Small fabricators and the dealers who equip them want one robot that can reach across a large welding fixture or a car-sized part, where short arms need a travelling track. The product is a floor-standing six-axis robot arm on its own pedestal. It is delivered with a hand-drill motor (43 mm collar) for holes in thin sheet. Dealers later swap this for a welding torch and put a wire feeder of up to 10 kg near the elbow.

It works two shifts among dust, chips and spatter, and must hold its load at full stretch indefinitely. The robot's own cables must not snag on fixtures. If control fails, the three large movements must be stopped mechanically, with only a cheap repair. The guarding needs its own signal of which way the arm faces. A separate controller exists.

It is a middle-priced product, 400 a year. The maker machines, welds, forms sheet, paints and assembles, and buys castings, forgings, mouldings, extrusions, plating, heat treatment and electronics.

| Need | Target or limit |
|---|---|
| Payload | 6 kg, centred up to 100 mm ahead of the tool face and 80 mm off its axis |
| Drilling push | 50 N |
| Reach, base axis to wrist bending axis | at least 1.6 m |
| Base rotation | at least ±150° |
| Speed, axes 1–3 / 4–5 / 6 | 160 / 300 / 500°/s |
| Repeatability | ±0.15 mm |
| Motors | 200 V, 4.65 kW together |
| Mass with pedestal and drill | at most 320 kg |
| Floor plate | at most 550 mm square |
| Sealing | IP54 |
| Tool face | ISO 9409-1-40-4-M6 |
| Existing stands | four M16 on a 320 mm square |
| Air at the elbow | 6 bar |

---

**What full stretch costs**

I start with the arm level and straight, because the shoulder must hold that pose all day. I put the shoulder 170 mm ahead of the base axis, make the upper arm 670 mm long, and set the forearm 920 mm long and 100 mm above the elbow. Reach to the bending axis is 170 + 670 + √(920² + 100²) = 1,765 mm.

My estimated masses are 25 kg for the upper arm, 25 for the elbow with its drives, 11 for forearm and fork, and 4 for the wrist. With 6 kg of payload and a 10 kg feeder, the moment at the shoulder is about 62 kg m × 9.81 = 610 N m. The elbow sees about 160 N m.

The payload's centre can lie √(262² + 150²) = 302 mm from axis 5. That is 17.8 N m, or about 21 with the wrist's own weight. Axis 6 sees 6 × 9.81 × 0.08 = 4.7 N m.

Drilling is milder on axis 5. A 50 N push acts up to 70 + 98 mm from axis 5 and adds 8.4 N m, but the drill and its mount weigh only about 3 kg.

**Where the elbow motor goes**

A parallel link would let the elbow motor sit low in the turret. It would also add a rod and four bearings, and limit how far the arm folds back. Carrying motor and reducer at the elbow costs the shoulder 11.6 kg × 0.67 m × 9.81 = 76 N m, which I can afford. So the arm is serial, with one closed upper arm on one side.

**Hollow joints, and where tooth play may sit**

The cables must go through the joints, so a motor can't stand on the joint's centre. Axes 1 to 3 use hollow cycloidal reducers, each driven by an offset motor through a gear pair. That pair has 0.12 mm of play at a 75 mm radius on the large axes. After the reducer it would move a tool at 2 m by 3.2 mm. Ahead of the 36.75:1 reducer it moves it by 0.09 mm, so the gears go on the fast side.

| Axis | Motor | Ratio | Rated / peak torque |
|---|---|---|---|
| 1 | 1.5 kW | 110:1 | 630 / 1,890 N m |
| 2 | 2 kW | 110:1 | 840 / 2,450 N m |
| 3 | 750 W | 133:1 | 255 / 660 N m |
| 4 | 200 W | 83:1 | 36 / 98 N m |
| 5 | 100 W | 120:1 | 26.5 / 70 N m |
| 6 | 100 W | 50:1 | 11 / 33 N m |

These figures allow 80% efficiency through cycloidal units and 70% through strain wave units. For axis 2, 9.55 × 110 × 0.8 = 840 N m against the 610 needed, and the reducer itself is rated at 980. Axis 1 has no weight to hold. With about 90 kg m² at full stretch, the motor's own inertia not counted, it reaches 160°/s in roughly 0.13 s.

Axes 4 to 6 use strain wave units as their last stage. Axes 4 and 5 are belt-driven, so no gears run open in the forearm.

**A wrist that doesn't cross**

If axis 6 crossed axis 5, its motor would have to lie in the hub, where the reducer's screw heads and the motor's own cable gland need the room. Or it would begin ahead of the hub, and the tool face would move out with it. Bevel gears would avoid that but bring back tooth play. I set axis 6 70 mm to one side, so that its motor lies past the hub. The tool face is then 162 mm beyond axis 5. The price is a harder position calculation in the controller. Whether the existing one can do it has to be asked of the buyer.

**Castings for the links, sheet for the rest**

At 400 a year a sand-casting pattern pays and a die doesn't. The base is cast iron and the turret ductile iron, because mass down there does no harm and the turret holds two stop slots. Upper arm, elbow housing, forearm, fork and wrist body are cast A356.

The upper arm is about 216 mm wide and 100 thick, with 8 mm walls. At the shoulder's peak torque the bending stress beside a cover opening is roughly 2,450,000 / 223,000 = 11 MPa. The forearm, 106 mm across with 7 mm walls, stays under 660,000 / 50,600 = 13 MPa. Stiffness sets these sections, not strength.

Covers needed two or three to a robot are pressed from 2 mm aluminium. The two deep or large single ones are cast. Brackets, connector box and cam ring are laser-cut and folded. Pinions and wheels are hobbed and case-hardened. Motors, reducers, bearings, seals, belts and connectors are bought.

At the foot, the shoulder's peak torque and the thrust of the arm that it flings come to about 3.5 kN m. Across the bolt square's diagonal that is under 8 kN on one M16. The pedestal is welded from plate and 370 mm square tube, and its top is faced after welding.

**Stops that bend first**

Each of axes 1 to 3 has a 12 mm S355 dog, held in a milled slot by two screws, with polyurethane pads on its tongue. Axis 2 at peak torque pushes with 2,450 / 0.132 = 18.6 kN. The 30 mm tongue becomes fully plastic at 960 N m over 47 mm, or 20 kN. A hard crash is therefore meant to cost a laser-cut plate and not a casting. The dog is left soft so that it bends and doesn't snap.

For the guarding, a cam ring under the turret presses a roller switch on the base, independently of the encoders.

**Cables, hose and grease**

The harness is 28 mm thick at axis 1 and runs in a steel guard tube with a 50 mm bore. From axis 2 on it is 19 mm thick, and the elbow's tube has a 32 mm bore. It is gripped on both sides of each of axes 1 to 5, so that the twist is spread over a free length. A 6 mm air hose runs with it to the elbow. On axes 1 to 3 a lip seal on the guard tube keeps the reducer's grease in. Grease enters at a nipple on one side of the reducer and leaves at a plug on the other.

The wrist's four leads unplug inside the elbow and again at the fork's root, so the wrist comes off as one wired unit.

**Building it**

Reducers, motors, elbow and wrist are built on the bench. The turret is lowered onto the base and screwed from below, and the finished harness is fed up through axis 1, plugs first. Upper arm, elbow, forearm and wrist follow, then dogs and covers. Pins clock each link to the next. Axes 1 to 4 have notches for a zero key, and axis 5 takes a 6 mm pin. A spent dog is changed from outside.

**Check against the brief**

The model that follows doesn't yet have three changes named below: the drill's line inside the arm, guards over the earth lead and the switch's cable, and stop dogs worked out for the arm's swing. It isn't released without them.

- Payload and holding at full stretch: torques met on estimated masses; the tilting load on the reducers' own bearings and the motors' heat in closed castings are still to be worked out. Shoulder 610 of 840 N m, elbow 160 of 255, axis 5 21 of 26.5, axis 4 21 of 36, axis 6 4.7 of 11.
- Drilling push: met, about 20 of 26.5 N m at axis 5. Straight up at full stretch it takes about 650 of 840 at the shoulder and 185 of 255 at the elbow.
- Drill and wire feeder: provided for. A clamp with a pinch screw is bored for the 43 mm collar, and a steel shelf on the elbow has four free holes for the feeder.
- Reach: met, 1,765 mm. Base rotation: met, ±165°, with the stops at ±167°.
- Speed: to be tested. It needs 2,940 rpm from motors 1 and 2, which give rated power at 2,000, and 6,000 rpm from motor 5. Full rated torque isn't there at top speed: 2 kW at 2,940 rpm is 6.5 N m, or 570 N m at the shoulder against 610 at full stretch, and 100 W at 6,000 rpm is 0.16 N m, or 13 N m at axis 5 against 21. Overload must cover the rest, so torque curves and duty come before the test.
- Repeatability and IP54: to be tested.
- Motors: met, 4.65 kW at 200 V.
- Mass: to be weighed; the estimate is 280 kg.
- Floor plate: met, 500 mm square.
- Tool face and stand bolts: met, four M6 on a 40 mm circle and four M16 on a 320 mm square. A pin pressed into the tool face would ask each tool for a hole to suit it, and the standard has a 6 H7 hole there. So the face has the open hole, and the pin is pressed into the drill's adapter. Its lands slide in the hole, and it comes off with the adapter.
- Air: a hose of 4 mm bore reaches the elbow. Its pressure loss, and so the inlet pressure for 6 bar there, must be calculated.
- Snag-free cables: not met. The motor and encoder cables run inside. A short earth lead at the elbow and the switch's cable on the pedestal, only partly in conduit, lie outside, and the drill's mains line leaves the turret and loops outside to the tool. There it can snag and tear with its ends live. In the controller it is fed through a 30 mA residual-current device, which cuts it off when current leaks to earth but doesn't keep it from snagging. It must run inside, through axis 4 to the fork; the room in tubes and clamps has to be worked out. The earth lead and the switch's cable need guards.
- Mechanical stops: not met on axis 2, to be tested on 1 and 3. Axis 2 has no sure margin: with the weight of the stretched arm added to the drive's peak, the push is (2,450 + 610) / 0.132 = 23 kN, and its dog, plastic at 20 kN, may bend without stopping the arm. It needs a stronger tongue, worked out to take up the arm's swing as well while slot and lugs still outlast it; the dogs of axes 1 and 3 need the same sum. Backward, a buffer on the turret is the last catch. The elbow's pads touch at 76.5° down and the forearm would meet the turret at 82°, so pad and tongue have 5.5° in which to stop it.
- Guarding signal: one switch tells only whether the arm is turned left or right. Whether that is fine enough, and one switch safe enough, must be settled with the guarding's planner.
- Two shifts: not shown. The life of reducers, belts and cables needs a sum on a real work cycle.
- Price: not costed.

Two more weak spots remain. The heavy bosses in the castings need chills and risers, and the first castings must be sectioned. With the drill fitted, axes 5 and 6 can't use their full travel, because it would meet the fork, and the shoulder must keep it clear of the pedestal. The controller needs limits for all three before release.

design.py (build123d, millimetres) builds the pieces and their assembly, and ends with product, the parts list, where each made piece names the folder of its shop programs. Its other words: bodies: what moves as one, the first standing still; joins: how the copies of a body hold; joints: a tree, each at 0 in the pose drawn; couples: gears, screws, belts and cables; followers: pushed along until they touch; cables: drawn only; order: each copy with the way it comes from, and how far; show: about six seconds of the product at work; stands: false if it is held, hung or bolted down; mounted: what a wall, door or bench holds; yearly: how many are made in a year; spec: the ratings, loads, sizes and flows of such a product; turn: leaves its place by turning; drives: what moves each axis; tools: tool points with their payload. Part 1 of 5:

FILE: design.py
"""Six-axis long-reach arm for 6 kg, on its pedestal, with a drill at the flange."""

import math
from functools import cache
from typing import NamedTuple

from build123d import *


PEDESTAL_HEIGHT = 250
SHOULDER = SHOULDER_X, SHOULDER_Z = 170, 465
ARM_LENGTH = 670
FOREARM_OFFSET, FOREARM_LENGTH = 100, 920
WRIST_OFFSET = 70
ARM_LEAN, ELBOW_DROP, WRIST_BEND = 24.5, 13.5, 69
TURN_STOPS, SHOULDER_STOPS, ELBOW_STOPS = (-167, 167), (-93, 151), (-164, 76.5)  # from the joints' zeros: arm upright, forearm level

# Shop standards
DRAFT = math.tan(math.radians(1.5))
STOCK = 3  # on cast faces that are machined
PITCH = {3: 0.5, 4: 0.7, 5: 0.8, 6: 1, 8: 1.25, 10: 1.5, 12: 1.75, 16: 2}
TAP_DRILL = {3: 2.5, 4: 3.3, 5: 4.2, 6: 5, 8: 6.8, 10: 8.5, 12: 10.2, 16: 14}
CLEARANCE = {3: 3.4, 4: 4.5, 5: 5.5, 6: 6.6, 8: 9, 10: 11, 12: 13.5, 16: 18}
CAP_HEAD = {3: (5.5, 2.5), 4: (7, 3), 5: (8.5, 4), 6: (10, 5), 8: (13, 6), 10: (16, 8), 12: (18, 10), 16: (24, 14)}  # ISO 4762: diameter, key
POINT = 0.3  # a drill's point, in diameters
LEAD_IN = 0.5
PLAY = 0.02  # on the radius of a pilot
TIGHT = 0.02  # a pressed dowel's hole is reamed so much under
SLIP = 0.03  # and the hole that slides over it so much over
LANDS_UNDER = 0.02  # the lands of a carrier's or the adapter's diamond pin are ground so much under its shank, to f7
NOTCH_WIDE, NOTCH_DEEP = 3, 2.5  # a key drops into a notch on each link when their joint is at zero
GASKET, GASKET_GAP = 1, 0.8
FLOAT = 0.3  # end play of a bearing that doesn't locate
WASHER = {6: (6.4, 12, 1.6), 8: (8.4, 16, 1.6), 12: (13, 24, 2.5), 16: (17, 30, 3)}  # ISO 7089: bore, outside, thickness
LOCK_WASHER = (5.3, 10, 0.6)  # DIN 6798 A for M5, pressed flat
EARTH_LUG, EARTH_BARREL = 0.8, (10, 0, 12)  # a ring lug's thickness, and the mouth of its barrel
SEAL_WASHER = {6: (6.2, 10, 1), 10: (10.2, 16, 1)}  # DIN 7603 A
# The pattern maker's fillets are drawn at the larger corners of the castings only

# Pedestal
PEDESTAL_TOP, PEDESTAL_TOP_THICK, PEDESTAL_TOP_PLATE = 410, 18, 20  # faced flat after welding
PEDESTAL_FOOT, PEDESTAL_FOOT_THICK = 500, 15
COLUMN, COLUMN_WALL, COLUMN_CORNER = 370, 6, 12

# Base
FLANGE, FLANGE_THICK, BOLT_SQUARE = 372, 25, 320
CONE_R, CONE_TOP, NECK_R, BASE_TOP = 180, 95, 150, 186
TUNNEL_END, TUNNEL_WIDE, TUNNEL_TOP = -228, 200, 102
BASE_WALL, GREASE_Z = 9, 133
BOX_LENGTH, BOX_HALF, BOX_FLOOR, BOX_RIM, BOX_SHEET = 122, 84, 8, 94, 3
SWITCH_X, SWITCH_Z, SWITCH_SEAT, SWITCH_PLATE = 16, 68, -184, 6
CAM_R, CAM_WIDE, CAM_Z, CAM_SHEET, CAM_END = 218, 24, 196, 6, 81
CAM_RAMP, RAMP_ANGLE = 3, 30

# Turret
TURRET_HALF, TURRET_EDGE, TURRET_SEAT, TURRET_FLOOR, TURRET_PAD = 145, 18, 190, 218, 148
TURRET_WALL = 7
MOTOR_SEAT_THICK, MOTOR_SEAT_CORNERS = 15, (12, 44)
HEAD_R, CORNER_R, SLOPE, SLOPE_LENGTH = 138, 22, 44, 398
HATCH_FROM, HATCH_TO, HATCH_HALF = 14, 400, 122
HOOD_TOP, HOOD_BACK, HOOD_HALF, HOOD_CORNER, HOOD_WALL, HOOD_RIM = 539, -202, 104, 52, 4, 5
EYE_X, EYE_Y, EYE_Z, EYE_R = -7, 139, 503, 15
BUFFER_AT, BUFFER_SEAT = (72, 285), -165

# Upper arm
ARM_FACE, ARM_PARTING, ARM_BACK, ARM_HALF = -272, -200, -172, 107
ARM_WALL = 8
SHOULDER_HUB_R, ELBOW_HUB_R = 149, 116
COVER_R, COVER_LENGTH, COVER_DEPTH, COVER_SHEET = 107, 208, 18, 2
PAD_Z, PAD_PITCH, PAD_FACE = (308, 364), 66, -277
GUIDE_Z, GUIDE_FACE, GUIDE_HIGH = (168, 502), -216, 32  # the harness's clamps inside

# Elbow housing
ELBOW_HALF, ELBOW_SEAT, ELBOW_FRONT, ELBOW_TOP = 80, -140, 95, 188
ELBOW_WALL = 7
NOSE_END, NOSE_R = 174, 68
PLUG_AT, PLUG_FACE = (-127, 0), -124
JUNCTION_AT, JUNCTION_SIZE, JUNCTION_PLATE = (-49, 277), (142, 114, 54), 6
LEG_X, LEG_Z = (-104, 0), (132, 170)
BLOCK_X, BLOCK_SEAT, BLOCK_HEIGHT, SHELF_THICK = (-56, 48), 186, 20, 6
REAR_COVER, REAR_LAND = (120, 168), 16

# Axis 4, along the forearm
ROLL_SEAT, ROLL_WALL, ROLL_BORE_R = 96, 10, 59.5
ROLL_FLANGE_R, ROLL_FLANGE, ROLL_PILOT_R, ROLL_OUTPUT_R, ROLL_OUTPUT, ROLL_INPUT_R, ROLL_HOLLOW_R = 55, 22, 45, 42.5, 36, 19, 14.5  # a hollow size 25 strain wave unit
ROLL_BEARING_AT, ROLL_BEARING = 151, (95, 120, 13)  # 6819
ROLL_TEETH, ROLL_BELT, ROLL_CENTRES, ROLL_MOTOR_ANGLE, ROLL_PULLEY_FROM = (24, 40), 280, 58.6, -30, 63
ROLL_MOTOR_FACE, BRACKET_SEAT, BRACKET_SHEET, BRACKET_EARS, POST_X = 50, 10, 3, 52, 32
SPINDLE_FLANGE = 175

# Forearm and wrist
COLLAR_FROM, COLLAR_TO, TUBE_R, RIB_END, TUBE_FLANGE = 187, 215, 53, 342, 16
TUBE_WALL, TUBE_PILOT_R = 7, 49
FORK_ROOT, FORK_HALF, FORK_HEIGHT, FORK_R = -192, 60, 104, 62
SLOT_HALF, SLOT_END = 33, -126
TUBE_END = FOREARM_LENGTH + FORK_ROOT
BELT_CENTRES, PULLEY_TEETH, BELT_PITCH = 155, 16, 5
BEND_SEAT, BEND_MOTOR_SEAT, BEND_BEARING_AT = -46, -52, 40
BODY_HALF, BODY_TAIL, BODY_FRONT, BODY_R, HUB_R, TAIL_CAP = 31, -58, 107, 46, 42, 14
TWIST_MOTOR_SEAT = 94
BEND_ZERO_AT = (24, 34)  # a pin goes through the fork's far cheek into the wrist body when axis 5 is at zero

# Flange and tool, along axis 6
FLANGE_FROM, FLANGE_FACE, ADAPTER_TO, POST_R = 141, 162, 172, 19
CLAMP_NECK, CLAMP_TOP, CLAMP_WEB, CLAMP_RING, CLAMP_END = 250, 282, 296, 314, 322
DRILL_OFFSET, SPINDLE_OFFSET, DRILL_R, DRILL_TAIL, DRILL_HEAD = 82, 98, 30, 76, 240
COLLAR_D = 43  # the European standard collar of hand drills


class Motor(NamedTuple):
    """An AC servo with brake and absolute encoder, to its catalogue's sizes."""
    watts: int
    newton_metres: float
    frame: float
    length: float
    flange: float
    pilot_r: float
    pilot: float
    bolt_r: float
    bolt: int
    shaft_r: float
    shaft: float
    grams: int

    @property
    def shoulder(self):
        return self.pilot + 1

    @property
    def short_pilot(self):
        """Then the whole pilot is needed to centre it, and its O-ring lies in a groove under the flange."""
        return self.pilot < 5

    @property
    def key(self):
        return 6 if self.shaft_r > 6 else 3

    @property
    def end_thread(self):
        """Size and depth."""
        return (5, 12) if self.shaft_r > 6 else (3, 8)


KEY_FROM_END = 11
MOTOR_1 = Motor(1500, 7.16, 130, 163, 12, 55, 6, 72.5, 8, 11, 55, 8700)
MOTOR_2 = MOTOR_1._replace(watts=2000, newton_metres=9.55, length=180, grams=10500)
MOTOR_3 = Motor(750, 2.4, 80, 148, 8, 35, 3, 45, 5, 9.5, 40, 3100)
MOTOR_4 = Motor(200, 0.64, 60, 116, 7, 25, 3, 35, 4, 5.5, 30, 1300)
MOTOR_5 = Motor(100, 0.32, 40, 102, 6, 15, 2.5, 23, 4, 4, 25, 660)


class Drive(NamedTuple):
    """A hollow cycloidal reducer with its input stage. Heights count from the case's seat into the housing, and x points to the motor."""
    size: str
    ratio: float
    rated: float
    grams: int
    flange_r: float
    flange: float
    pilot_r: float
    spigot: float
    output_r: float
    output: float  # how far the carrier's face stands out
    deck: float  # the wall that the carrier is screwed to
    case_bolts: tuple  # radius, count, thread, length
    output_bolts: tuple
    tube_bolts: tuple
    tube_r: float
    dowel: tuple  # clocks the carrier: diameter, length
    port: float  # the angle of the grease port in the housing
    finger_screws: float  # how far the cable bracket's screws are from its finger
    module: float
    teeth: tuple  # pinion, wheel
    wheel_from: float
    wheel_to: float
    bearing: tuple  # bore, outside, width
    seal: tuple
    motor_seat: float
    motor: Motor
    key: int

    @property
    def distance(self):
        return self.module * sum(self.teeth) / 2

    @property
    def chamber_r(self):
        return max(self.pilot_r - STOCK, self.module * (self.teeth[1] + 2) / 2 + 3)

    @property
    def seal_from(self):
        return self.wheel_to + self.bearing[2] + 2

    @property
    def dowel_angle(self):
        count = self.output_bolts[1]
        return 360 / count * (count // 2)

    @property
    def dowel_at(self):
        return polar(self.output_bolts[0], self.dowel_angle)

    @property
    def grease_at(self):
        """Where the grease way goes through the carrier."""
        return (self.output_r - 10, 0)


LARGE = Drive("100C", 36.75, 980, 19500, 125, 26, 100, 22, 80, 48, 20, (116, 14, 10, 40), (62, 9, 12, 40), (36, 3, 5, 12), 28, (10, 20), -75, 32, 2, (25, 75), 44, 69, (75, 95, 10), (56, 72, 8), 100, MOTOR_1, 8)
SMALL = Drive("27C", 36.57, 265, 8500, 90, 20, 72, 18, 55, 40, 16, (81.5, 12, 8, 35), (43, 8, 8, 30), (26, 3, 4, 12), 19, (6, 16), -120, 25, 1.5, (25, 91), 39, 58, (50, 65, 7), (38, 50, 7), 80, MOTOR_3, 5)
BASE_BUNDLE_R, ARM_BUNDLE_R = 14, 9.5  # of the harness, packed tight: on axis 1, and from axis 2 on

# Where each link lies
BASE = Pos(0, 0, PEDESTAL_HEIGHT)
ARM = BASE * Pos(SHOULDER_X, 0, SHOULDER_Z) * Rot(0, -ARM_LEAN, 0)
ELBOW = ARM * Pos(0, 0, ARM_LENGTH) * Rot(0, ELBOW_DROP, 0)
FOREARM = ELBOW * Pos(0, 0, FOREARM_OFFSET)
FORK = FOREARM * Pos(FOREARM_LENGTH, 0, 0)
WRIST = FORK * Rot(0, WRIST_BEND, 0)
TOOL = WRIST * Pos(0, 0, WRIST_OFFSET)


# Sketching aids


def polar(r, angle, centre=(0, 0)):
    return (centre[0] + r * math.cos(math.radians(angle)), centre[1] + r * math.sin(math.radians(angle)))


def ring(r, count, start=0, centre=(0, 0)):
    return [polar(r, start + 360 * k / count, centre) for k in range(count)]


def corners(x, y, centre=(0, 0)):
    return [(centre[0] + a * x, centre[1] + b * y) for a, b in ((1, -1), (1, 1), (-1, 1), (-1, -1))]


def rounded(x0, x1, y0, y1, r):
    """The four corner circles of a rounded rectangle."""
    return [(x1 - r, y0 + r, r), (x1 - r, y1 - r, r), (x0 + r, y1 - r, r), (x0 + r, y0 + r, r)]


def centred(width, height, r, at=(0, 0)):
    return rounded(at[0] - width / 2, at[0] + width / 2, at[1] - height / 2, at[1] + height / 2, r)


def crowned(width, height, r):
    """A centred rectangle whose sides have draft from the x axis."""
    x, y = width / 2 - r, height / 2 - r
    return [(x, -y, r), (x + DRAFT * y, 0, r), (x, y, r), (-x, y, r), (-x - DRAFT * y, 0, r), (-x, -y, r)]


def side(y):
    """The side view at y: sketch x is x, sketch y is z, and the normal points to -y."""
    return Plane.XZ.offset(-y)


def across(x, z=0):
    """The section at x: sketch x is y, sketch y is z, and the normal points to +x."""
    return Plane((x, 0, z), x_dir=(0, 1, 0), z_dir=(1, 0, 0))


def level(z):
    return Plane.XY.offset(z)


def flipped(plane):
    """The same plane seen from behind: sketch x stays, sketch y turns round."""
    return Plane(plane.origin, x_dir=plane.x_dir, z_dir=-plane.z_dir)


def behind(points):
    """Points or an outline's circles, for the flipped plane."""
    return [(p[0], -p[1], *p[2:]) for p in points[::-1]]


def shifted(plane, x, y=0, z=0):
    return Plane(plane.from_local_coords((x, y, z)), x_dir=plane.x_dir, z_dir=plane.z_dir)


def tangents(circles, inset=0):
    """For a line drawn anticlockwise round circles (x, y, r), each circle with the angles at which it is met and left. A negative r is a hollow corner."""
    circles = [(x, y, r - inset) for x, y, r in circles]
    leave = [math.degrees(math.atan2(b[1] - a[1], b[0] - a[0]) - math.acos((a[2] - b[2]) / math.dist(a[:2], b[:2]))) for a, b in zip(circles, circles[1:] + circles[:1])]
    return [(c, met, met + ((left - met) % 360 if c[2] > 0 else -((met - left) % 360))) for c, met, left in zip(circles, leave[-1:] + leave[:-1], leave)]


def outline(circles, inset=0):
    """The face inside that line."""
    if len(circles) == 1:
        return Face(Wire.make_circle(circles[0][2] - inset, Plane(circles[0][:2])))
    arcs = [[polar(c[2], angle, c) for angle in (met, (met + left) / 2, left)] for c, met, left in tangents(circles, inset)]
    return Face(Wire([edge for a, b in zip(arcs, arcs[1:] + arcs[:1]) for edge in (Edge.make_three_point_arc(*a), Edge.make_line(a[2], b[0]))]))


def prism(plane, circles, start, end, inset=0):
    return Solid.extrude(plane.offset(start) * outline(circles, inset), plane.z_dir * (end - start))


def drafted(plane, circles, *levels):
    """The solid through one outline at several (height, inset) over a plane."""
    return Solid.make_loft([(plane.offset(height) * outline(circles, inset)).outer_wire() for height, inset in levels], ruled=True)


def turned(profile, plane=Plane.XY):
    """The solid of revolution of (r, z) points about the plane's normal."""
    return plane * Solid.revolve(Face(Wire.make_polygon([(r, 0, z) for r, z in profile])), 360, Axis.Z)


def boss(plane, at, r, start, end, draft=DRAFT):
    """A round boss that narrows from start to end."""
    return turned([(0, start), (r, start), (r - abs(end - start) * draft, end), (0, end)], shifted(plane, *at))


def rod(plane, at, r, start, end):
    return boss(plane, at, r, start, end, 0)


def rib(plane, a, b, thick, heights):
    """A drafted rib on a plane from a to b, with its height at each end."""
    way = (Vector(b) - Vector(a)).normalized().cross(Vector(0, 0, 1))
    ends = [Wire.make_polygon([Vector(p) + way * side * (thick / 2 + (h - z) * 2 * DRAFT) + Vector(0, 0, z) for side, z in ((-1, 0), (1, 0), (1, h), (-1, h))]) for p, h in zip((a, b), heights)]
    return plane * Solid.make_loft(ends, ruled=True)


class Folded(NamedTuple):
    """A strip of sheet, folded square at each corner of its middle line; it runs wide along an axis."""
    line: list
    axis: tuple
    wide: float
    thick: float
    radius: float

    def solid(self):
        with BuildLine() as path:
            FilletPolyline(*self.line, radius=self.radius + self.thick / 2)
        start = Plane(self.line[0], x_dir=self.axis, z_dir=Vector(self.line[1]) - Vector(self.line[0]))
        return Solid.sweep(Face.make_rect(self.wide, self.thick, start), path.wire())


def rim(shape, axis, end=-1):
    """The outer edges of the face at one end of a shape."""
    return shape.faces().sort_by(axis)[end].outer_wire().edges()


def steps(*rows):
    """The (r, z) line of a stepped shaft or bore from rows of (r, from, to)."""
    return [(r, z) for r, start, end in rows for z in (start, end)]


def involute(module, teeth, backlash):
    """The face of a spur gear with 20 degree flanks; a tooth points along +x."""
    pitch, pressure = module * teeth / 2, math.radians(20)
    base, root, tip, blend = pitch * math.cos(pressure), pitch - 1.25 * module, pitch + module, 0.45 * module
    unrolled = lambda angle: math.tan(angle) - angle
    half = lambda r: math.degrees((math.pi * module - backlash) / (4 * pitch) + unrolled(pressure) - unrolled(math.acos(min(base / r, 1))))
    foot, middle = root + blend, 180 / teeth
    reach = min(math.degrees(0.7 * blend / root), 0.9 * (middle - half(foot)))
    edges = []
    for k in range(teeth):
        at = lambda r, angle: polar(r, 360 * k / teeth + angle)
        for way in (-1, 1):
            edges.append(Edge.make_three_point_arc(*[at(r, way * half(r)) for r in (foot, pitch, tip)]))
            edges.append(Edge.make_three_point_arc(at(foot, way * half(foot)), at(root + 0.3 * blend, way * (half(foot) + 0.33 * reach)), at(root, way * (half(foot) + reach))))
        edges.append(Edge.make_line(at(tip, -half(tip)), at(tip, half(tip))))
        edges.append(Edge.make_line(at(root, half(foot) + reach), at(root, 2 * middle - half(foot) - reach)))
    return Face(Wire(edges))


# Machined features. Each lies on a plane whose normal points out of the metal.


class Holes(NamedTuple):
    plane: Plane
    at: list
    d: float
    depth: float
    kind: str = "drill"  # or "tap", "ream"
    through: bool = True
    sunk: tuple = None  # a counterbore's diameter and depth
    fine: float = None  # the pitch of a fine thread

    @property
    def pitch(self):
        return self.fine or PITCH[self.d]

    @property
    def drill(self):
        return (self.d - self.fine if self.fine else TAP_DRILL[self.d]) if self.kind == "tap" else round(round(self.d, 1) - (0.2 if self.d < 13 else 0.25), 2) if self.kind == "ream" else self.d

    @property
    def drilled(self):
        """How deep the drill's full diameter goes."""
        return self.depth + (0 if self.through or self.kind == "drill" else 3 * self.pitch if self.kind == "tap" else 1)

    def solids(self):
        top = [(0, 4), (self.sunk[0] / 2, 4), (self.sunk[0] / 2, -self.sunk[1]), (self.d / 2, -self.sunk[1])] if self.sunk else [(0, 0.2), (self.d / 2, 0.2)]
        below = [(self.drill / 2, -self.depth), (self.drill / 2, -self.drilled)] if self.drilled > self.depth else []
        end = [(self.d / 2, -self.depth - 1), (0, -self.depth - 1)] if self.through else [(self.d / 2, -self.depth), *below, (0, -self.drilled - POINT * self.drill)]
        return [turned(top + end, shifted(self.plane, *p)) for p in self.at]

    def seats(self, lift=0):
        """Where the heads of screws lie, lift above the face."""
        return [shifted(self.plane, *p, lift - (self.sunk[1] if self.sunk else 0)).location for p in self.at]

    def threads(self):
        return [{"male": False, "d": self.d, "pitch": self.pitch, "from": list(self.plane.from_local_coords((*p, 0))), "to": list(self.plane.from_local_coords((*p, -self.depth)))} for p in self.at]


def tapped(plane, at, d, depth, through=False, sunk=None, fine=None):
    return Holes(plane, at, d, depth, "tap", through, sunk, fine)


def cleared(plane, at, screw, depth, sunk=None):
    return Holes(plane, at, CLEARANCE[screw], depth, sunk=sunk)


def dowelled(plane, at, d, depth, through=False, pressed=True):
    return Holes(plane, at, d - TIGHT if pressed else d + SLIP, depth, "ream", through)


class Slots(NamedTuple):
    """Slots through a sheet, which let their screws go so far each way along the plane's y."""
    plane: Plane
    at: list
    d: float
    depth: float
    travel: float

    def solids(self):
        return [prism(self.plane, [(x, y + way * self.travel, self.d / 2) for way in (-1, 1)], -self.depth - 1, 1) for x, y in self.at]


class Bore(NamedTuple):
    """A stepped bore: rows of (radius, depth), and "fit" on a seat, which gets a lead-in."""
    plane: Plane
    rows: list

    def solids(self):
        profile, top = [(0, STOCK + 2)], 0
        for r, depth, *fit in self.rows:
            lead = LEAD_IN if fit else 0
            profile += [(r + lead, STOCK + 2 if top == 0 else -top)] + ([(r + lead, 0)] if fit and top == 0 else []) + ([(r, -top - lead)] if fit else []) + [(r, -depth)]
            top = depth
        return [turned([*profile, (0, -top)], self.plane)]


class Facing(NamedTuple):
    """A flat that is milled inside an outline, from high above its plane."""
    plane: Plane
    circles: list
    high: float = 12

    def solids(self):
        return [prism(self.plane, self.circles, 0, self.high)]


FACE_RING, FACE_GROOVE, GROOVE_OUT = 2, (2.7, 1.5), 4  # an O-ring in a face: its cord, the groove's width and depth, and how far the outer wall is from the pilot


class Groove(NamedTuple):
    """For an O-ring in a face, round a pilot."""
    plane: Plane
    pilot_r: float
    depth: float = FACE_GROOVE[1]

    @property
    def walls(self):
        return self.pilot_r + GROOVE_OUT - FACE_GROOVE[0], self.pilot_r + GROOVE_OUT

    def solids(self):
        inner, outer = self.walls
        return [turned([(inner, -self.depth), (outer, -self.depth), (outer, 1), (inner, 1)], self.plane)]


def face_ring(pilot_r):
    """Bore and cord of the O-ring for that groove."""
    return 2 * pilot_r + 3, FACE_RING


def zero_notch(plane, angle, start, end):
    return Facing(plane.offset(-NOTCH_DEEP), [(*polar(r, angle), NOTCH_WIDE / 2) for r in (start, end)], NOTCH_DEEP + STOCK)


def blend(shape, r):
    """Adds to the part that is being built, with a fillet where the two meet."""
    add(shape)
    fillet(edges(Select.NEW), r)


def machine(*features):
    """Cuts the features from the part that is being built."""
    for feature in features:
        add(feature.solids(), mode=Mode.SUBTRACT)


class Turning(NamedTuple):
    """A turned piece: its outside and its bore as (r, z) lines that rise in z; edges are broken."""
    outside: list
    inside: list = ()
    edge: float = LEAD_IN

    def lines(self):
        """Both lines, with their chamfers."""
        inside = self.inside or [(0, self.outside[0][1]), (0, self.outside[-1][1])]
        loop, out = [*self.outside, *inside[::-1]], ([], [])
        for k, (a, p, b) in enumerate(zip(loop[-1:] + loop[:-1], loop, loop[1:] + loop[:1])):
            come, go = Vector(p) - Vector(a), Vector(b) - Vector(p)
            sharp = p[0] > 0 and come.normalized().cross(go.normalized()).Z > 0.99 and min(come.length, go.length) > 2 * self.edge
            out[k >= len(self.outside)].extend([tuple(Vector(p) - come.normalized() * self.edge)[:2], tuple(Vector(p) + go.normalized() * self.edge)[:2]] if sharp else [p])
        return out[0], out[1][::-1]

    def solid(self):
        outside, inside = self.lines()
        return turned([*outside, *inside[::-1]])


# The drives of axes 1 to 3, and what they ask of the castings

AXIS_1 = Plane((0, 0, TURRET_SEAT), x_dir=(-1, 0, 0), z_dir=(0, 0, 1))  # in the turret
AXIS_2 = Plane((SHOULDER_X, -TURRET_PAD, SHOULDER_Z), x_dir=(polar(-1, SLOPE)[0], 0, polar(-1, SLOPE)[1]), z_dir=(0, 1, 0))  # in the turret
AXIS_3 = Plane((0, ELBOW_SEAT, 0), x_dir=(-1, 0, 0), z_dir=(0, 1, 0))  # in the elbow housing
BASE_AXIS_1 = Plane((0, 0, TURRET_SEAT), x_dir=(0, 1, 0), z_dir=(0, 0, 1))  # the same three in base and upper arm
ARM_AXIS_2 = Plane((0, -TURRET_PAD, 0), x_dir=(0, 0, 1), z_dir=(0, 1, 0))
ARM_AXIS_3 = Plane((0, ELBOW_SEAT, ARM_LENGTH), x_dir=(0, 0, 1), z_dir=(0, 1, 0))
MOTOR_RING, MOTOR_RING_GAP = 2.5, 1.9  # an O-ring round a large motor's pilot
TUBE_PLAY, TUBE_RING, TUBE_GROOVE = 0.1, 2, (1.5, 6, 8.8)  # an O-ring between guard tube and carrier: its cord; the groove's depth, from and to
TUBE_LEAD, TUBE_TAPER = 5, 1.75  # the cone that opens the seal's lip
PORT_RING, PORT_SEAT = (7, 1.5), (10, 1.15)  # an O-ring round the grease way between deck and carrier, and its counterbore


def bolt_ring(bolts):
    return ring(bolts[0], bolts[1], 180 / bolts[1])


# Grease goes in low on one side of a reducer, and drives the old grease out high on the other


def housing_port(drive, plane):
    """Behind the wheel: the vent of axis 1, and the inlet of axes 2 and 3."""
    return tapped(plane.offset(drive.wheel_to + 12), [polar(drive.bearing[1] / 2 + 21, drive.port)], 6, 12, True, (12, 1))


def deck_port(drive, plane):
    """Behind the carrier: the vent of axes 2 and 3."""
    return tapped(plane.offset(-drive.output), [drive.grease_at], 6, drive.deck, True, PORT_SEAT)


def gear_case(drive, plane):
    """The metal round a drive's gears, inside its housing."""
    frame, top = drive.motor.frame + 6, drive.motor_seat
    return [boss(plane, (0, 0), drive.flange_r + 8, 4, 31),
            boss(plane, (0, 0), drive.chamber_r + 8, 4, drive.wheel_to + 12),
            boss(plane, (0, 0), drive.bearing[1] / 2 + 13, drive.wheel_to, top),
            drafted(plane, centred(frame, frame, 10, (drive.distance, 0)), (drive.wheel_from - 19, -1.5), (top + STOCK, 0))]


def gear_room(drive, plane):
    """The core that forms the grease chamber, with the ways for tube and pinion."""
    frame, at = drive.motor.frame - 14, (drive.distance, 0)
    way_r = drive.motor.pilot_r - STOCK
    near, far = max(drive.distance - way_r, drive.bearing[1] / 2 + 12), drive.distance + way_r
    return [turned([(0, -STOCK - 4), *steps((drive.pilot_r - STOCK, -STOCK - 4, drive.spigot - 3)), (drive.chamber_r, drive.spigot + 1.5), (drive.chamber_r - 0.5, drive.wheel_to), (0, drive.wheel_to)], plane),
            boss(plane, (0, 0), drive.tube_r - 1, 10, drive.motor_seat + 8),
            drafted(plane, centred(frame, frame, 16, at), (drive.wheel_from - 6, 1), (drive.wheel_to - 1, 0)),
            boss(plane, ((near + far) / 2, 0), (far - near) / 2, drive.motor_seat + 8, drive.wheel_from - 12)]


def seat_relief(drive, plane):
    """Cores out a large motor's seat from the grease chamber. It keeps off the bearing's boss, and its round corners leave metal for the motor's screws."""
    half, near, (inner, outer) = drive.motor.frame / 2 - 7.5, drive.bearing[1] / 2 + 15, MOTOR_SEAT_CORNERS
    plan = [*[(drive.distance + half - outer, way * (half - outer), outer) for way in (-1, 1)], *[(near + inner, way * (half - inner), inner) for way in (1, -1)]]
    return drafted(plane, plan, (drive.wheel_to - 2, 0), (drive.motor_seat - MOTOR_SEAT_THICK, 0.5))


def reducer_seat(drive, plane):
    """Pilot, bearing seat and seal seat in one line, and the case's bolt ring."""
    return [Bore(flipped(plane), [(drive.pilot_r + PLAY, drive.spigot + 2, "fit")]),
            Bore(flipped(plane.offset(drive.wheel_to)), [(drive.bearing[1] / 2, drive.bearing[2] + FLOAT, "fit"), (drive.bearing[1] / 2 - 2.5, drive.seal_from - drive.wheel_to), (drive.seal[1] / 2, drive.seal_from + drive.seal[2] - drive.wheel_to, "fit"), (drive.tube_r + 2, drive.motor_seat + 4 - drive.wheel_to)]),
            tapped(flipped(plane), bolt_ring(drive.case_bolts), drive.case_bolts[2], drive.case_bolts[3] - drive.flange + 3)]


def motor_seat(drive, plane):
    """Face, pilot, four threads, one for grease, and a step or a groove for the O-ring."""
    motor, face = drive.motor, shifted(plane, drive.distance, 0, drive.motor_seat)
    step, groove = ([], [Groove(face, motor.pilot_r)]) if motor.short_pilot else ([(motor.pilot_r + 1.3 * MOTOR_RING, MOTOR_RING_GAP)], [])
    return [Facing(face, centred(motor.frame + 9, motor.frame + 9, 10), STOCK + 1),
            Bore(face, [*step, (motor.pilot_r + PLAY, motor.pilot + 2, "fit")]),
            tapped(face, ring(motor.bolt_r, 4, 45), motor.bolt, 2 * motor.bolt),
            housing_port(drive, plane), *groove]


def motor_ring(motor):
    return face_ring(motor.pilot_r) if motor.short_pilot else (2 * motor.pilot_r, MOTOR_RING)


def carrier_seat(drive, plane):
    """On the base or the upper arm: the recess for the carrier, then the back of the deck with its holes and a lead-in for the tube's O-ring."""
    back = flipped(plane.offset(-drive.output - drive.deck))
    return [Bore(plane.offset(4 - drive.output), [(drive.output_r + PLAY, 4, "fit"), (drive.tube_r + TUBE_PLAY, drive.deck + 4 + STOCK + 1, "fit")]),
            Facing(back, [(0, 0, drive.output_r + 2)], STOCK + 1),
            cleared(back, bolt_ring(drive.output_bolts), drive.output_bolts[2], drive.deck),
            tapped(back, bolt_ring(drive.tube_bolts), drive.tube_bolts[2], 10),
            Bore(back, [(drive.tube_r + TUBE_PLAY, 3, "fit")])]


def carrier_dowel(drive, plane):
    return dowelled(plane.offset(-drive.output), [drive.dowel_at], drive.dowel[0], drive.dowel[1] / 2)


def tube_groove(drive):
    deep, start, end = TUBE_GROOVE
    return drive.tube_r - deep, start - drive.output, end - drive.output


def guard_tube(drive, stock=0):
    start, end, groove, r = -drive.output - drive.deck, drive.motor_seat - STOCK - 1, tube_groove(drive), drive.tube_r + stock
    return Turning([*steps((drive.tube_bolts[0] + 6, start - 4, start), (r, start, groove[1]), groove, (r, groove[2], end - TUBE_LEAD)), (drive.tube_r - TUBE_TAPER, end)], steps((drive.tube_r - 3, start - 4, end)))


def guard_tube_holes(drive):
    return cleared(flipped(level(-drive.output - drive.deck - 4)), bolt_ring(drive.tube_bolts), drive.tube_bolts[2], 4)


def build_guard_tube(drive):
    """Leads the harness through the reducer's grease; an O-ring seals one end, and the lip seal runs on the other, which is hardened and ground."""
    with BuildPart() as tube:
        add(guard_tube(drive).solid())
        machine(guard_tube_holes(drive))
    return tube.part


def make_large_guard_tube():
    return build_guard_tube(LARGE)


def make_small_guard_tube():
    return build_guard_tube(SMALL)


# The harness is tied to a bracket at the inner end of each guard tube. The bracket's finger lies against the bundle at x = 0.
FINGER_SHEET, FINGER_HALF, FINGER_FOOT, TIE_HEIGHT, TIE_NOTCH = 2, 15, 38, 11, 6
FINGER = Folded([(FINGER_FOOT, 0, FINGER_SHEET / 2), (FINGER_SHEET / 2, 0, FINGER_SHEET / 2), (FINGER_SHEET / 2, 0, TIE_HEIGHT + 6)], (0, 1, 0), 2 * FINGER_HALF, FINGER_SHEET, FINGER_SHEET)


def finger_holes(drive):
    return cleared(level(FINGER_SHEET), [(drive.finger_screws, way * 9) for way in (-1, 1)], 4, FINGER_SHEET)


FINGER_HOLES = [finger_holes(LARGE), finger_holes(SMALL), Holes(across(FINGER_SHEET, TIE_HEIGHT), [(way * FINGER_HALF, 0) for way in (-1, 1)], TIE_NOTCH, FINGER_SHEET)]


def finger_plane(drive, plane, bundle_r):
    return Plane(plane.from_local_coords((0, -bundle_r, drive.motor_seat - STOCK)), x_dir=-plane.y_dir, z_dir=plane.z_dir)


def finger_seat(drive, plane, bundle_r):
    seat = finger_plane(drive, plane, bundle_r)
    return [Facing(seat, rounded(-4, FINGER_FOOT + 4, -FINGER_HALF - 4, FINGER_HALF + 4, 9.5), STOCK + 1), tapped(seat, finger_holes(drive).at, 4, 8)]


def make_cable_bracket():
    with BuildPart() as bracket:
        add(FINGER.solid())
        machine(*FINGER_HOLES)
    return bracket.part


# The hard stops of axes 1 to 3
# A dog lies in a slot in the outside of each housing, under two screws. In a crash its tongue bends before slot or lug yield, and the dog is replaced
DOG_THICK, DOG_PLAY, DOG_NECK, SLOT_CORNER = 12, 0.15, 4, 9.5
STOP_PAD, STOP_PAD_LENGTH = DOG_THICK / 2, 18
LUG_ROOT, GATE_R, GATE_HALF = 7, 12, 20


class Dog(NamedTuple):
    """Cut from plate. Its head runs along +y from the slot's mouth, and its tongue, which tapers so as to bend all along, the other way."""
    head: float  # the widths of head, root and tip
    root: float
    tip: float
    seat: float  # the lengths of head and tongue
    tongue: float
    swing: float  # how far to each side the tongue has room
    screw: tuple  # thread, length
    lug: float  # how long the lugs are that it meets

    @property
    def holes(self):
        return cleared(level(DOG_THICK), [(0, self.seat * k / 4) for k in (1, 3)], self.screw[0], DOG_THICK)

    @property
    def thread_depth(self):
        return self.screw[1] - DOG_THICK + 2

    @property
    def pads(self):
        return [Pos(way * self.tip / 2, STOP_PAD_LENGTH / 2 - self.tongue, DOG_THICK / 2) * Rot(0, 90 * way, 0) for way in (-1, 1)]


LARGE_DOG = Dog(36, 30, 20, 80, 60, 30, (8, 25), 60)  # bends at 960 N m: 20 to 25 kN
SMALL_DOG = Dog(26, 18, 12, 70, 48, 24, (6, 20), 40)  # bends at 345 N m: 10 to 13 kN


def build_dog(dog):
    edge = [(dog.tip / 2, -dog.tongue), (dog.tip / 2, STOP_PAD_LENGTH - dog.tongue), (dog.root / 2, -DOG_NECK), (dog.head / 2, 0), (dog.head / 2, dog.seat)]
    with BuildPart() as part:
        with BuildSketch():
            Polygon(*edge, *[(-x, y) for x, y in edge[::-1]], align=None)
            fillet(vertices().group_by(Axis.Y)[2], DOG_THICK / 2)
            fillet(vertices().group_by(Axis.Y)[-1], SLOT_CORNER)
        extrude(amount=DOG_THICK)
        machine(dog.holes)
    return part.part


def make_large_stop_dog():
    return build_dog(LARGE_DOG)


def make_small_stop_dog():
    return build_dog(SMALL_DOG)


class Stop(NamedTuple):
    """On axis 1 the tongue passes outside the base's neck. On axes 2 and 3 it runs in a track round the reducer, and leaves it by a gate in the hub's rim."""
    drive: Drive
    dog: Dog
    floor_r: float  # of the dog's slot
    mouth: float  # how far the slot begins from the case's seat
    angle: float  # of the dog in the housing
    offset: float  # from an angle in the housing to the same place in the other link, with the joint at zero
    travel: tuple
    notch: tuple  # the housing's zero notch: its angle and outer end
    gate: float = None  # where in its travel the dog stands before the gate

    @property
    def r(self):
        return self.floor_r + DOG_THICK / 2

    @property
    def tip(self):
        return self.mouth - self.dog.tongue

    @property
    def lug_r(self):
        return self.drive.flange_r + 1.5

    @property
    def track_r(self):
        return self.drive.flange_r + 16

    @property
    def floor(self):
        return 6 - self.drive.output

    @property
    def barred(self):
        """The angles in the other link at which the pads touch, and between which they never come."""
        nose = self.dog.tip / 2
        pad = math.degrees(math.atan(nose / self.r) + math.asin(STOP_PAD / math.hypot(self.r, nose)))
        return self.angle + self.offset + max(self.travel) + pad, self.angle + self.offset + min(self.travel) - pad + 360

    @property
    def lugs(self):
        """The angles between which each lug stands in the track."""
        (first, last), wide = self.barred, math.degrees(self.dog.lug / self.r)
        return [(first, first + wide), (last - wide, last)] if self.gate else []

    def lug_corners(self, lug, outer):
        return [polar(r, angle) for r, angle in ((self.lug_r, lug[0]), (outer, lug[0]), (outer, lug[1]), (self.lug_r, lug[1]))]

    def slot(self, plane):
        """The floor of the dog's slot, at its mouth."""
        at = lambda r, angle: plane.from_local_coords((*polar(r, angle), 0)) - plane.origin
        return Plane(plane.origin + at(self.floor_r, self.angle) + plane.z_dir * self.mouth, x_dir=at(1, self.angle + 90), z_dir=at(1, self.angle))


TURN_STOP = Stop(LARGE, LARGE_DOG, NECK_R + 3, 18, -72, 90, TURN_STOPS, (180, NECK_R + 1))
SHOULDER_STOP = Stop(LARGE, LARGE_DOG, LARGE.flange_r + 1, 38, 90 + SLOPE, -90 - SLOPE, tuple(-end for end in SHOULDER_STOPS), (45, LARGE.flange_r + 12), 25)
ELBOW_STOP = Stop(SMALL, SMALL_DOG, SMALL.flange_r + 1, 26, 180, -90, ELBOW_STOPS, (120, SMALL.flange_r + 15), 15)


def dog_backing(stop, plane):
    """The metal behind a dog's slot, which holds its threads."""
    return prism(stop.slot(plane), rounded(-stop.dog.swing, stop.dog.swing, -stop.mouth, stop.dog.seat + 8, 6), -stop.dog.thread_depth - 9, DOG_THICK + 6)


def dog_seat(stop, plane):
    """The slot, room for the tongue to bend, and two threads."""
    floor, dog, high = stop.slot(plane), stop.dog, DOG_THICK + 10
    slot = Facing(floor, rounded(-dog.head / 2 - DOG_PLAY, dog.head / 2 + DOG_PLAY, -20, dog.seat + 0.5, SLOT_CORNER), high)
    room = Facing(floor, rounded(-dog.swing, dog.swing, -stop.mouth - 14, 0, SLOT_CORNER), high)
    return [slot, room, tapped(floor, dog.holes.at, dog.screw[0], dog.thread_depth)]


def housing_notch(stop, plane):
    angle, end = stop.notch
    return zero_notch(flipped(plane), -angle, end - 9, end)


def cast_well(stop, plane):
    """The well round the reducer as it is cast, with stock on its wall and its lugs."""
    floor = stop.floor - 2
    with BuildPart() as well:
        add(boss(plane, (0, 0), stop.track_r - STOCK, 0, floor))
        fillet(rim(well, Axis(plane.origin, plane.z_dir), 0), 3)
        for lug in stop.lugs:
            add(drafted(plane, [(*corner, STOCK) for corner in stop.lug_corners(lug, stop.track_r + 5)], (floor - 2, -1.2), (2, 0)), mode=Mode.SUBTRACT)
    return well.part


def dog_track(stop):
    """The well as it is milled."""
    with BuildSketch() as track:
        Circle(stop.track_r)
        for lug in stop.lugs:
            Polygon((0, 0), *[polar(2 * stop.track_r, angle) for angle in lug], align=None, mode=Mode.SUBTRACT)
        Circle(stop.lug_r)
        for lug in stop.lugs:
            for corner, r in zip(stop.lug_corners(lug, stop.track_r), (1.5, LUG_ROOT, LUG_ROOT, 1.5)):
                fillet(vertices().sort_by_distance(corner)[0], r)
    return track.face()


def track_room(stop, plane):
    return Solid.extrude(plane.offset(stop.floor) * dog_track(stop), plane.z_dir * -stop.floor)


def dog_gate(stop, plane):
    """Wide enough for a bent tongue."""
    r, middle = stop.track_r + 4, stop.angle + stop.offset + stop.gate
    return Facing(plane.offset(stop.tip - 1), [(*polar(r, middle + way * math.degrees(GATE_HALF / r)), GATE_R) for way in (-1, 1)], -stop.tip - 2)


def rim_notch(stop, plane):
    return zero_notch(plane.offset(-4), stop.notch[0] + stop.offset, stop.track_r - 6, stop.track_r + 11)


KEYWAYS = {5: 2.3, 6: 2.8, 8: 3.3}  # DIN 6885 by width: depth in the hub
STUB_WALL = 1.7  # over the keyway, in the stub by which a wheel meets its bearing's inner ring


class Gear(NamedTuple):
    """A keyed spur gear along z; its keyway points along +x."""
    module: float
    teeth: int
    bore_r: float
    hub_r: float
    length: float
    face: tuple  # where the teeth begin and end
    key: int

    @property
    def tip_r(self):
        return self.module * (self.teeth + 2) / 2

    @property
    def backlash(self):
        return 0.06 * self.module

    @property
    def keyway(self):
        """How far the keyway's floor is from the axis, to DIN 6885."""
        return self.bore_r + KEYWAYS[self.key]

    def blank(self, stock=0):
        rows = [(self.hub_r, 0, self.face[0]), (self.tip_r, *self.face), (self.hub_r, self.face[1], self.length)]
        return Turning(steps(*[row for row in rows if row[2] > row[1]]), steps((self.bore_r + PLAY / 2 - stock, 0, self.length)))


def wheel(drive):
    length = drive.wheel_to - drive.wheel_from
    return Gear(drive.module, drive.teeth[1], drive.bearing[0] / 2, drive.bearing[0] / 2 + KEYWAYS[drive.key] + STUB_WALL, length, (0, length - 5), drive.key)


def pinion(drive):
    """Its hub reaches back to the shoulder of the motor's shaft."""
    motor = drive.motor
    return Gear(drive.module, drive.teeth[0], motor.shaft_r, motor.shaft_r + 6, drive.motor_seat - motor.shoulder - drive.wheel_from, (0, drive.wheel_to - drive.wheel_from - 3), motor.key)


def build_gear(gear):
    with BuildPart() as part:
        add(gear.blank().solid())
        extrude(level(-1) * involute(gear.module, gear.teeth, gear.backlash), gear.length + 2, dir=(0, 0, 1), mode=Mode.INTERSECT)
        with BuildSketch():
            Rectangle(gear.keyway, gear.key, align=(Align.MIN, Align.CENTER))
        extrude(amount=gear.length, mode=Mode.SUBTRACT)
    return part.part


def make_large_wheel():
    return build_gear(wheel(LARGE))


def make_small_wheel():
    return build_gear(wheel(SMALL))


def make_large_pinion():
    return build_gear(pinion(LARGE))


def make_small_pinion():
    return build_gear(pinion(SMALL))


END_WASHER = Turning(steps((12.5, 0, 3)), steps((CLEARANCE[5] / 2, 0, 3)), 0.3)


def make_end_washer():
    """Holds a pinion against its shaft's shoulder."""
    with BuildPart() as washer:
        add(END_WASHER.solid())
    return washer.part


# Base and pedestal

DECK_TOP = TURRET_SEAT - LARGE.output + 4
DECK_UNDER = TURRET_SEAT - LARGE.output - LARGE.deck
TUNNEL_Z, TUNNEL_FLOOR, HARNESS_CLAMP_X = 50, 14, -186
TUNNEL_MOUTH = centred(2 * BOX_HALF - 14, 2 * (TUNNEL_Z - TUNNEL_FLOOR), 12, (0, TUNNEL_Z))
BOX_FRONT, BOX_END, BOX_MIDDLE, BOX_TOP = TUNNEL_END - GASKET_GAP, TUNNEL_END - BOX_LENGTH, (BOX_FLOOR + BOX_RIM) / 2, BOX_RIM + GASKET_GAP + BOX_SHEET
EARTH_AT = (-69, 78)  # on the tunnel's face, inside the connector box


def base_lug():
    """A buttress behind the zone switch, which the dog of axis 1 meets from either side"""
    stop, edge = TURN_STOP, 3
    first, last = stop.barred
    corner = lambda r, angle, way: (*polar(r, angle + way * math.degrees(edge / r)), edge)
    inner, outer, foot = NECK_R - 4, stop.floor_r + DOG_THICK + 1, FLANGE_THICK - TURRET_SEAT
    plan = [corner(inner, first, 1), corner(outer, first, 1), corner(outer, last, -1), corner(inner, last, -1)]
    return drafted(BASE_AXIS_1, plan, (foot, (foot - stop.tip) * DRAFT), (stop.tip + STOP_PAD_LENGTH, STOP_PAD_LENGTH * DRAFT))


@cache
def base_skin():
    with BuildPart() as skin:
        add(drafted(Plane.XY, centred(FLANGE, FLANGE, 22), (-STOCK, -0.5), (FLANGE_THICK, 0.3)))
        fillet(rim(skin, Axis.Z), 3)
        add(turned([(0, 10), (CONE_R + 2, 10), (CONE_R - 1, FLANGE_THICK + 3), (NECK_R + 0.5, CONE_TOP), (NECK_R - 1.5, BASE_TOP + STOCK), (0, BASE_TOP + STOCK)]))
        tunnel = drafted(Plane.XY, rounded(TUNNEL_END - STOCK - 2, -60, -TUNNEL_WIDE / 2 - 3, TUNNEL_WIDE / 2 + 3, 7), (-STOCK, 0), (TUNNEL_TOP, 2.5))
        blend(tunnel.fillet(3, rim(tunnel, Axis.Z)), 3)
        blend(base_lug(), 2)
        add(cast_well(TURN_STOP, BASE_AXIS_1), mode=Mode.SUBTRACT)
    return skin.part


@cache
def base_room():
    """The core: the room under the deck, the tunnel to the connector box, and the way for the guard tube."""
    with BuildPart() as room:
        add(turned([(0, -STOCK - 6), (CONE_R - 22, -STOCK - 6), (CONE_R - 23, FLANGE_THICK + 14), (NECK_R + 1 - BASE_WALL, CONE_TOP - 2), (NECK_R - BASE_WALL, DECK_TOP - 22), (NECK_R - BASE_WALL - 8, DECK_TOP - 14),
                    (LARGE.output_r + 8, DECK_TOP - 14), (LARGE.output_r, DECK_UNDER - STOCK), (LARGE.tube_r - STOCK, DECK_UNDER - STOCK), (LARGE.tube_r - STOCK - 1, DECK_TOP + 4), (0, DECK_TOP + 4)]))
        add(prism(across(0), TUNNEL_MOUTH, TUNNEL_END - 12, -100))
        add(rod(across(0), EARTH_AT, 10.5, TUNNEL_END - 12, TUNNEL_END + 18), mode=Mode.SUBTRACT)
        add(prism(Plane.XY, rounded(-12, 12, LARGE.grease_at[0], NECK_R + 5, 3), DECK_UNDER + 1, DECK_TOP), mode=Mode.SUBTRACT)  # a rib round the grease way
    return room.part


BASE_SOLE = Facing(flipped(level(0)), rounded(TUNNEL_END - 8, FLANGE / 2 + 3, -FLANGE / 2 - 3, FLANGE / 2 + 3, 5))
BASE_BRIM = Facing(level(BASE_TOP), [(0, 0, NECK_R + 2)])
BASE_CARRIER = carrier_seat(LARGE, BASE_AXIS_1)
# Grease for axis 1 goes in from the far side, along the rib and up through the deck
GREASE_INLET = tapped(flipped(side(NECK_R)), [(0, -GREASE_Z)], 10, 10, False, (18, 1.5), 1)

GREASE_WAY = Holes(GREASE_INLET.plane, GREASE_INLET.at, GREASE_INLET.drill, NECK_R - LARGE.grease_at[0] + 3, through=False)
GREASE_RISER = Holes(BASE_AXIS_1.offset(-LARGE.output), [LARGE.grease_at], 5, TURRET_SEAT - LARGE.output - GREASE_Z, through=False, sunk=PORT_SEAT)
FOOT_HOLES = cleared(level(FLANGE_THICK), corners(BOLT_SQUARE / 2, BOLT_SQUARE / 2), 16, FLANGE_THICK, (34, 2))
BASE_DOWELS = dowelled(BASE_SOLE.plane, corners(FLANGE / 2 - 14, BOLT_SQUARE / 2 - 38)[::2], 8, FLANGE_THICK, True, False)
TUNNEL_ROOF = 2 * TUNNEL_Z - TUNNEL_FLOOR
HARNESS_CLAMP_HOLES = cleared(level(TUNNEL_TOP), [(HARNESS_CLAMP_X, y) for y in (-18, 18)], 5, TUNNEL_TOP - TUNNEL_ROOF, (9.5, 7))
TUNNEL_FACE = Facing(flipped(across(TUNNEL_END)), centred(TUNNEL_WIDE + 12, TUNNEL_TOP + 12, 2, (0, -TUNNEL_TOP / 2)))
TUNNEL_THREADS = tapped(TUNNEL_FACE.plane, corners(BOX_HALF + 10, 31, (0, -BOX_MIDDLE)), 4, 11)
EARTH_THREAD = tapped(TUNNEL_FACE.plane, behind([EARTH_AT]), 5, 10)
SWITCH_FACE = Facing(side(SWITCH_SEAT), centred(90, FLANGE_THICK + 40, 9, (SWITCH_X, FLANGE_THICK / 2)))
SWITCH_THREADS = tapped(SWITCH_FACE.plane, [(SWITCH_X + x, 14) for x in (-22, 22)], 6, 12)


def make_base():
    with BuildPart() as base:
        add(base_skin())
        add(base_room(), mode=Mode.SUBTRACT)
        machine(BASE_SOLE, BASE_BRIM, *BASE_CARRIER, FOOT_HOLES, BASE_DOWELS, EARTH_THREAD, HARNESS_CLAMP_HOLES, TUNNEL_FACE, TUNNEL_THREADS, SWITCH_FACE, SWITCH_THREADS)
        machine(carrier_dowel(LARGE, BASE_AXIS_1), rim_notch(TURN_STOP, BASE_AXIS_1), GREASE_INLET, GREASE_WAY, GREASE_RISER)
    return base.part


PEDESTAL_THREADS = tapped(level(PEDESTAL_TOP_THICK), FOOT_HOLES.at, 16, PEDESTAL_TOP_THICK, True)
PEDESTAL_DOWELS = dowelled(level(PEDESTAL_TOP_THICK), behind(BASE_DOWELS.at), 8, PEDESTAL_TOP_THICK, True)
DRAINS_AT = corners(100, 100)  # they drain the base, and hold the top on the mill
PEDESTAL_DRAINS = [cleared(level(PEDESTAL_TOP_THICK), DRAINS_AT, 6, PEDESTAL_TOP_THICK), Holes(level(PEDESTAL_TOP_THICK), DRAINS_AT, 13, 5, through=False)]
COLUMN_LENGTH = PEDESTAL_HEIGHT - PEDESTAL_TOP_THICK - PEDESTAL_FOOT_THICK


def make_pedestal_top():
    with BuildPart() as top:
        with BuildSketch():
            RectangleRounded(PEDESTAL_TOP, PEDESTAL_TOP, 4)
        extrude(amount=PEDESTAL_TOP_THICK)
        machine(PEDESTAL_THREADS, PEDESTAL_DOWELS, *PEDESTAL_DRAINS)
    return top.part


COLUMN_FRONT = side(-COLUMN / 2)
SADDLE_AT, ANGLE_AT, ANGLE_THICK = (SWITCH_X, 145), (156, 172), 6
WELD_NUT = (17, 8, 12.5)  # DIN 929 M10: across flats, height, pilot
COLUMN_HOLES = [tapped(COLUMN_FRONT, [(SADDLE_AT[0] + x, SADDLE_AT[1]) for x in (-20, 20)], 5, COLUMN_WALL, True), Holes(COLUMN_FRONT, [ANGLE_AT], WELD_NUT[2], COLUMN_WALL)]
ANGLE = Folded([(ANGLE_AT[0], -COLUMN / 2 - y, ANGLE_AT[1] + z) for y, z in ((ANGLE_THICK / 2, 26), (ANGLE_THICK / 2, -50), (66, -50))], (1, 0, 0), 34, ANGLE_THICK, ANGLE_THICK)
ANGLE_HOLES = [cleared(COLUMN_FRONT.offset(ANGLE_THICK), [ANGLE_AT], 10, ANGLE_THICK), cleared(level(ANGLE.line[2][2] + ANGLE_THICK / 2), [(ANGLE_AT[0], ANGLE.line[2][1] + 14)], 8, ANGLE_THICK)]


def make_pedestal_angle():
    with BuildPart() as angle:
        add(ANGLE.solid())
        machine(*ANGLE_HOLES)
    return angle.part


def make_pedestal_column():
    with BuildPart() as column:
        with BuildSketch():
            RectangleRounded(COLUMN, COLUMN, COLUMN_CORNER)
            RectangleRounded(COLUMN - 2 * COLUMN_WALL, COLUMN - 2 * COLUMN_WALL, COLUMN_CORNER - COLUMN_WALL, mode=Mode.SUBTRACT)
        extrude(amount=COLUMN_LENGTH)
        machine(*COLUMN_HOLES)
    return column.part


def make_pedestal_foot():
    with BuildPart() as foot:
        with BuildSketch():
            RectangleRounded(PEDESTAL_FOOT, PEDESTAL_FOOT, 20)
            RectangleRounded(COLUMN - 50, COLUMN - 50, 30, mode=Mode.SUBTRACT)
            with GridLocations(PEDESTAL_FOOT - 64, PEDESTAL_FOOT - 64, 2, 2):
                Circle(11, mode=Mode.SUBTRACT)  # for M20 floor anchors
        extrude(amount=PEDESTAL_FOOT_THICK)
    return foot.part


# Connector box: a folded hat, welded between a floor and a rim; gaskets seal its lid and its seat on the base

BOX_BEND, BOX_LAND = 2, 12
HALF_SHEET, BOX_CORNER = BOX_SHEET / 2, BOX_BEND + BOX_SHEET
BOX = Folded([(x, way * y, BOX_MIDDLE) for way in (-1, 1) for x, y in [(BOX_FRONT - HALF_SHEET, TUNNEL_WIDE / 2), (BOX_FRONT - HALF_SHEET, BOX_HALF - HALF_SHEET), (BOX_END + HALF_SHEET, BOX_HALF - HALF_SHEET)][::-way]], (0, 0, 1), BOX_RIM - BOX_FLOOR - 2 * BOX_SHEET, BOX_SHEET, BOX_BEND)
BOX_SIDE = [(BOX_FRONT - 1, TUNNEL_WIDE / 2 - 1, 1), (BOX_FRONT - BOX_SHEET + 1, TUNNEL_WIDE / 2 - 1, 1), (BOX_FRONT - BOX_CORNER, BOX_HALF + BOX_BEND, -BOX_BEND), (BOX_END + BOX_CORNER, BOX_HALF - BOX_CORNER, BOX_CORNER)]
BOX_PLAN = BOX_SIDE + behind(BOX_SIDE)
LID_OUTLINE = rounded(BOX_END, BOX_FRONT, -BOX_HALF, BOX_HALF, BOX_CORNER)
BOX_OPENING = rounded(BOX_END + BOX_LAND, BOX_FRONT - BOX_LAND, BOX_LAND - BOX_HALF, BOX_HALF - BOX_LAND, 5)
BOX_WALL = flipped(across(BOX_END, BOX_MIDDLE))
MOTOR_SOCKET, SIGNAL_SOCKET = shifted(BOX_WALL, -42), shifted(BOX_WALL, 42)
SOCKET_MOUNTS = [cleared(MOTOR_SOCKET, corners(23, 23), 4, BOX_SHEET), cleared(SIGNAL_SOCKET, corners(26, 33), 4, BOX_SHEET)]
BOX_EARTH = cleared(BOX_WALL, [(0, -24)], 5, BOX_SHEET)
BOX_LID_SCREWS = [(x, y) for x in (BOX_END + 7.5, BOX_FRONT - 7.5) for y in (7.5 - BOX_HALF, 0, BOX_HALF - 7.5)]
RIM_THREADS = tapped(level(BOX_SHEET), BOX_LID_SCREWS, 3, BOX_SHEET, True)
BOX_FLANGE_HOLES = cleared(TUNNEL_THREADS.plane.offset(GASKET_GAP + BOX_SHEET), TUNNEL_THREADS.at, 4, BOX_SHEET)
BOX_HOLES = [*SOCKET_MOUNTS, BOX_EARTH, BOX_FLANGE_HOLES, Holes(MOTOR_SOCKET, [(0, 0)], 43, BOX_SHEET), Holes(SIGNAL_SOCKET, [(0, 0)], 37, BOX_SHEET)]
BUTTON_AT, AIR_INLET_AT, SWITCH_GLAND_AT = (-308, 58), (-256, 4), (-256, -56)
BOARD_AT, BOARD_SIZE, BOARD_STANDOFF = (-298, 19), (70, 104), 8
BOARD_PLUGS = [(8.5 * (k - 2.5), -42, 8) for k in range(6)]  # one outlet for each encoder
CELL_X, CELL_ROWS = -21.5, [18 * k - 24.5 for k in range(4)]
HOLDER_HOLES = [(CELL_X + x, row + y) for row in CELL_ROWS for x, y in ((2.75, 6), (49.23, -6))]  # Keystone 2460
BOARD_HOLES = corners(BOARD_SIZE[0] / 2 - 5, BOARD_SIZE[1] / 2 - 5)
LID_HOLES = [cleared(level(BOX_SHEET), BOX_LID_SCREWS, 3, BOX_SHEET), Holes(level(BOX_SHEET), [BUTTON_AT], 16.2, BOX_SHEET), Holes(level(BOX_SHEET), [AIR_INLET_AT], 10.2, BOX_SHEET)]
STANDOFF_HOLES = Holes(shifted(level(BOX_SHEET), *BOARD_AT), BOARD_HOLES, 4.2, BOX_SHEET)  # for self-clinching M3 standoffs
GLAND_HOLE = Holes(level(BOX_SHEET), [SWITCH_GLAND_AT], 16.2, BOX_SHEET)


def make_connector_box():
    with BuildPart() as box:
        add(BOX.solid())
        machine(*BOX_HOLES)
    return box.part


def make_box_floor():
    with BuildPart() as floor:
        extrude(outline(BOX_PLAN), BOX_SHEET, dir=(0, 0, 1))
        machine(GLAND_HOLE, STANDOFF_HOLES)
    return floor.part


def make_box_rim():
    with BuildPart() as frame:
        with BuildSketch():
            add(outline(BOX_PLAN))
            add(outline(BOX_OPENING), mode=Mode.SUBTRACT)
        extrude(amount=BOX_SHEET)
        machine(RIM_THREADS)
    return frame.part


def make_box_lid():
    with BuildPart() as lid:
        extrude(outline(LID_OUTLINE), BOX_SHEET, dir=(0, 0, 1))
        machine(*LID_HOLES)
    return lid.part


def make_lid_gasket():
    return build_gasket(outline(LID_OUTLINE), outline(BOX_OPENING), BOX_LID_SCREWS, 3)


def make_box_gasket():
    high, middle = BOX_RIM - BOX_FLOOR, (0, -BOX_MIDDLE)
    return build_gasket(outline(centred(TUNNEL_WIDE, high, 2, middle)), outline(centred(2 * BOX_HALF - 8, high - 10, 4, middle)), TUNNEL_THREADS.at, 4)


def make_battery_board():
    """Keeps the six encoders counting while the controller is off."""
    with BuildPart() as board:
        with BuildSketch():
            RectangleRounded(*BOARD_SIZE, 3)
            with Locations(BOARD_HOLES):
                Circle(1.6, mode=Mode.SUBTRACT)
            with Locations(HOLDER_HOLES):
                Circle(1.32, mode=Mode.SUBTRACT)
        extrude(amount=1.6)
    return board.part


# The zone switch of axis 1, and the cam ring that presses it

SWITCH_BODY = (62, 62, 36)
SWITCH_BACK = side(SWITCH_SEAT - SWITCH_PLATE)
SWITCH_MOUNT = tapped(level(SWITCH_PLATE), [(SWITCH_X + x, SWITCH_Z + 12) for x in (-22, 22)], 5, SWITCH_PLATE, True)
CAM_TAB_X, CAM_TAB_WIDE, CAM_TAB_TOP, CAM_SCREWS = 8, 30, 260, (232, 250)
CAM_TONGUE_AT = (-168, 0)
CAM_TONGUE_HOLE = cleared(flipped(level(CAM_Z)), [CAM_TONGUE_AT], 6, CAM_SHEET)
CAM_TAB_HOLES = [cleared(side(-TURRET_PAD - CAM_SHEET), [(CAM_TAB_X, z) for z in CAM_SCREWS], 6, CAM_SHEET), cleared(flipped(side(TURRET_PAD + CAM_SHEET)), [(CAM_TAB_X, -z) for z in CAM_SCREWS], 6, CAM_SHEET)]


def make_switch_plate():
    """Its slots set how far the cam presses the roller."""
    with BuildPart() as plate:
        with BuildSketch():
            add(outline(rounded(SWITCH_X - 33, SWITCH_X + 33, 2.5, SWITCH_Z + SWITCH_BODY[1] + 4, 5)))
            with Locations(SWITCH_THREADS.at):
                SlotOverall(CLEARANCE[6] + 4, CLEARANCE[6], 90, mode=Mode.SUBTRACT)
        extrude(amount=SWITCH_PLATE)
        machine(SWITCH_MOUNT)
    return plate.part
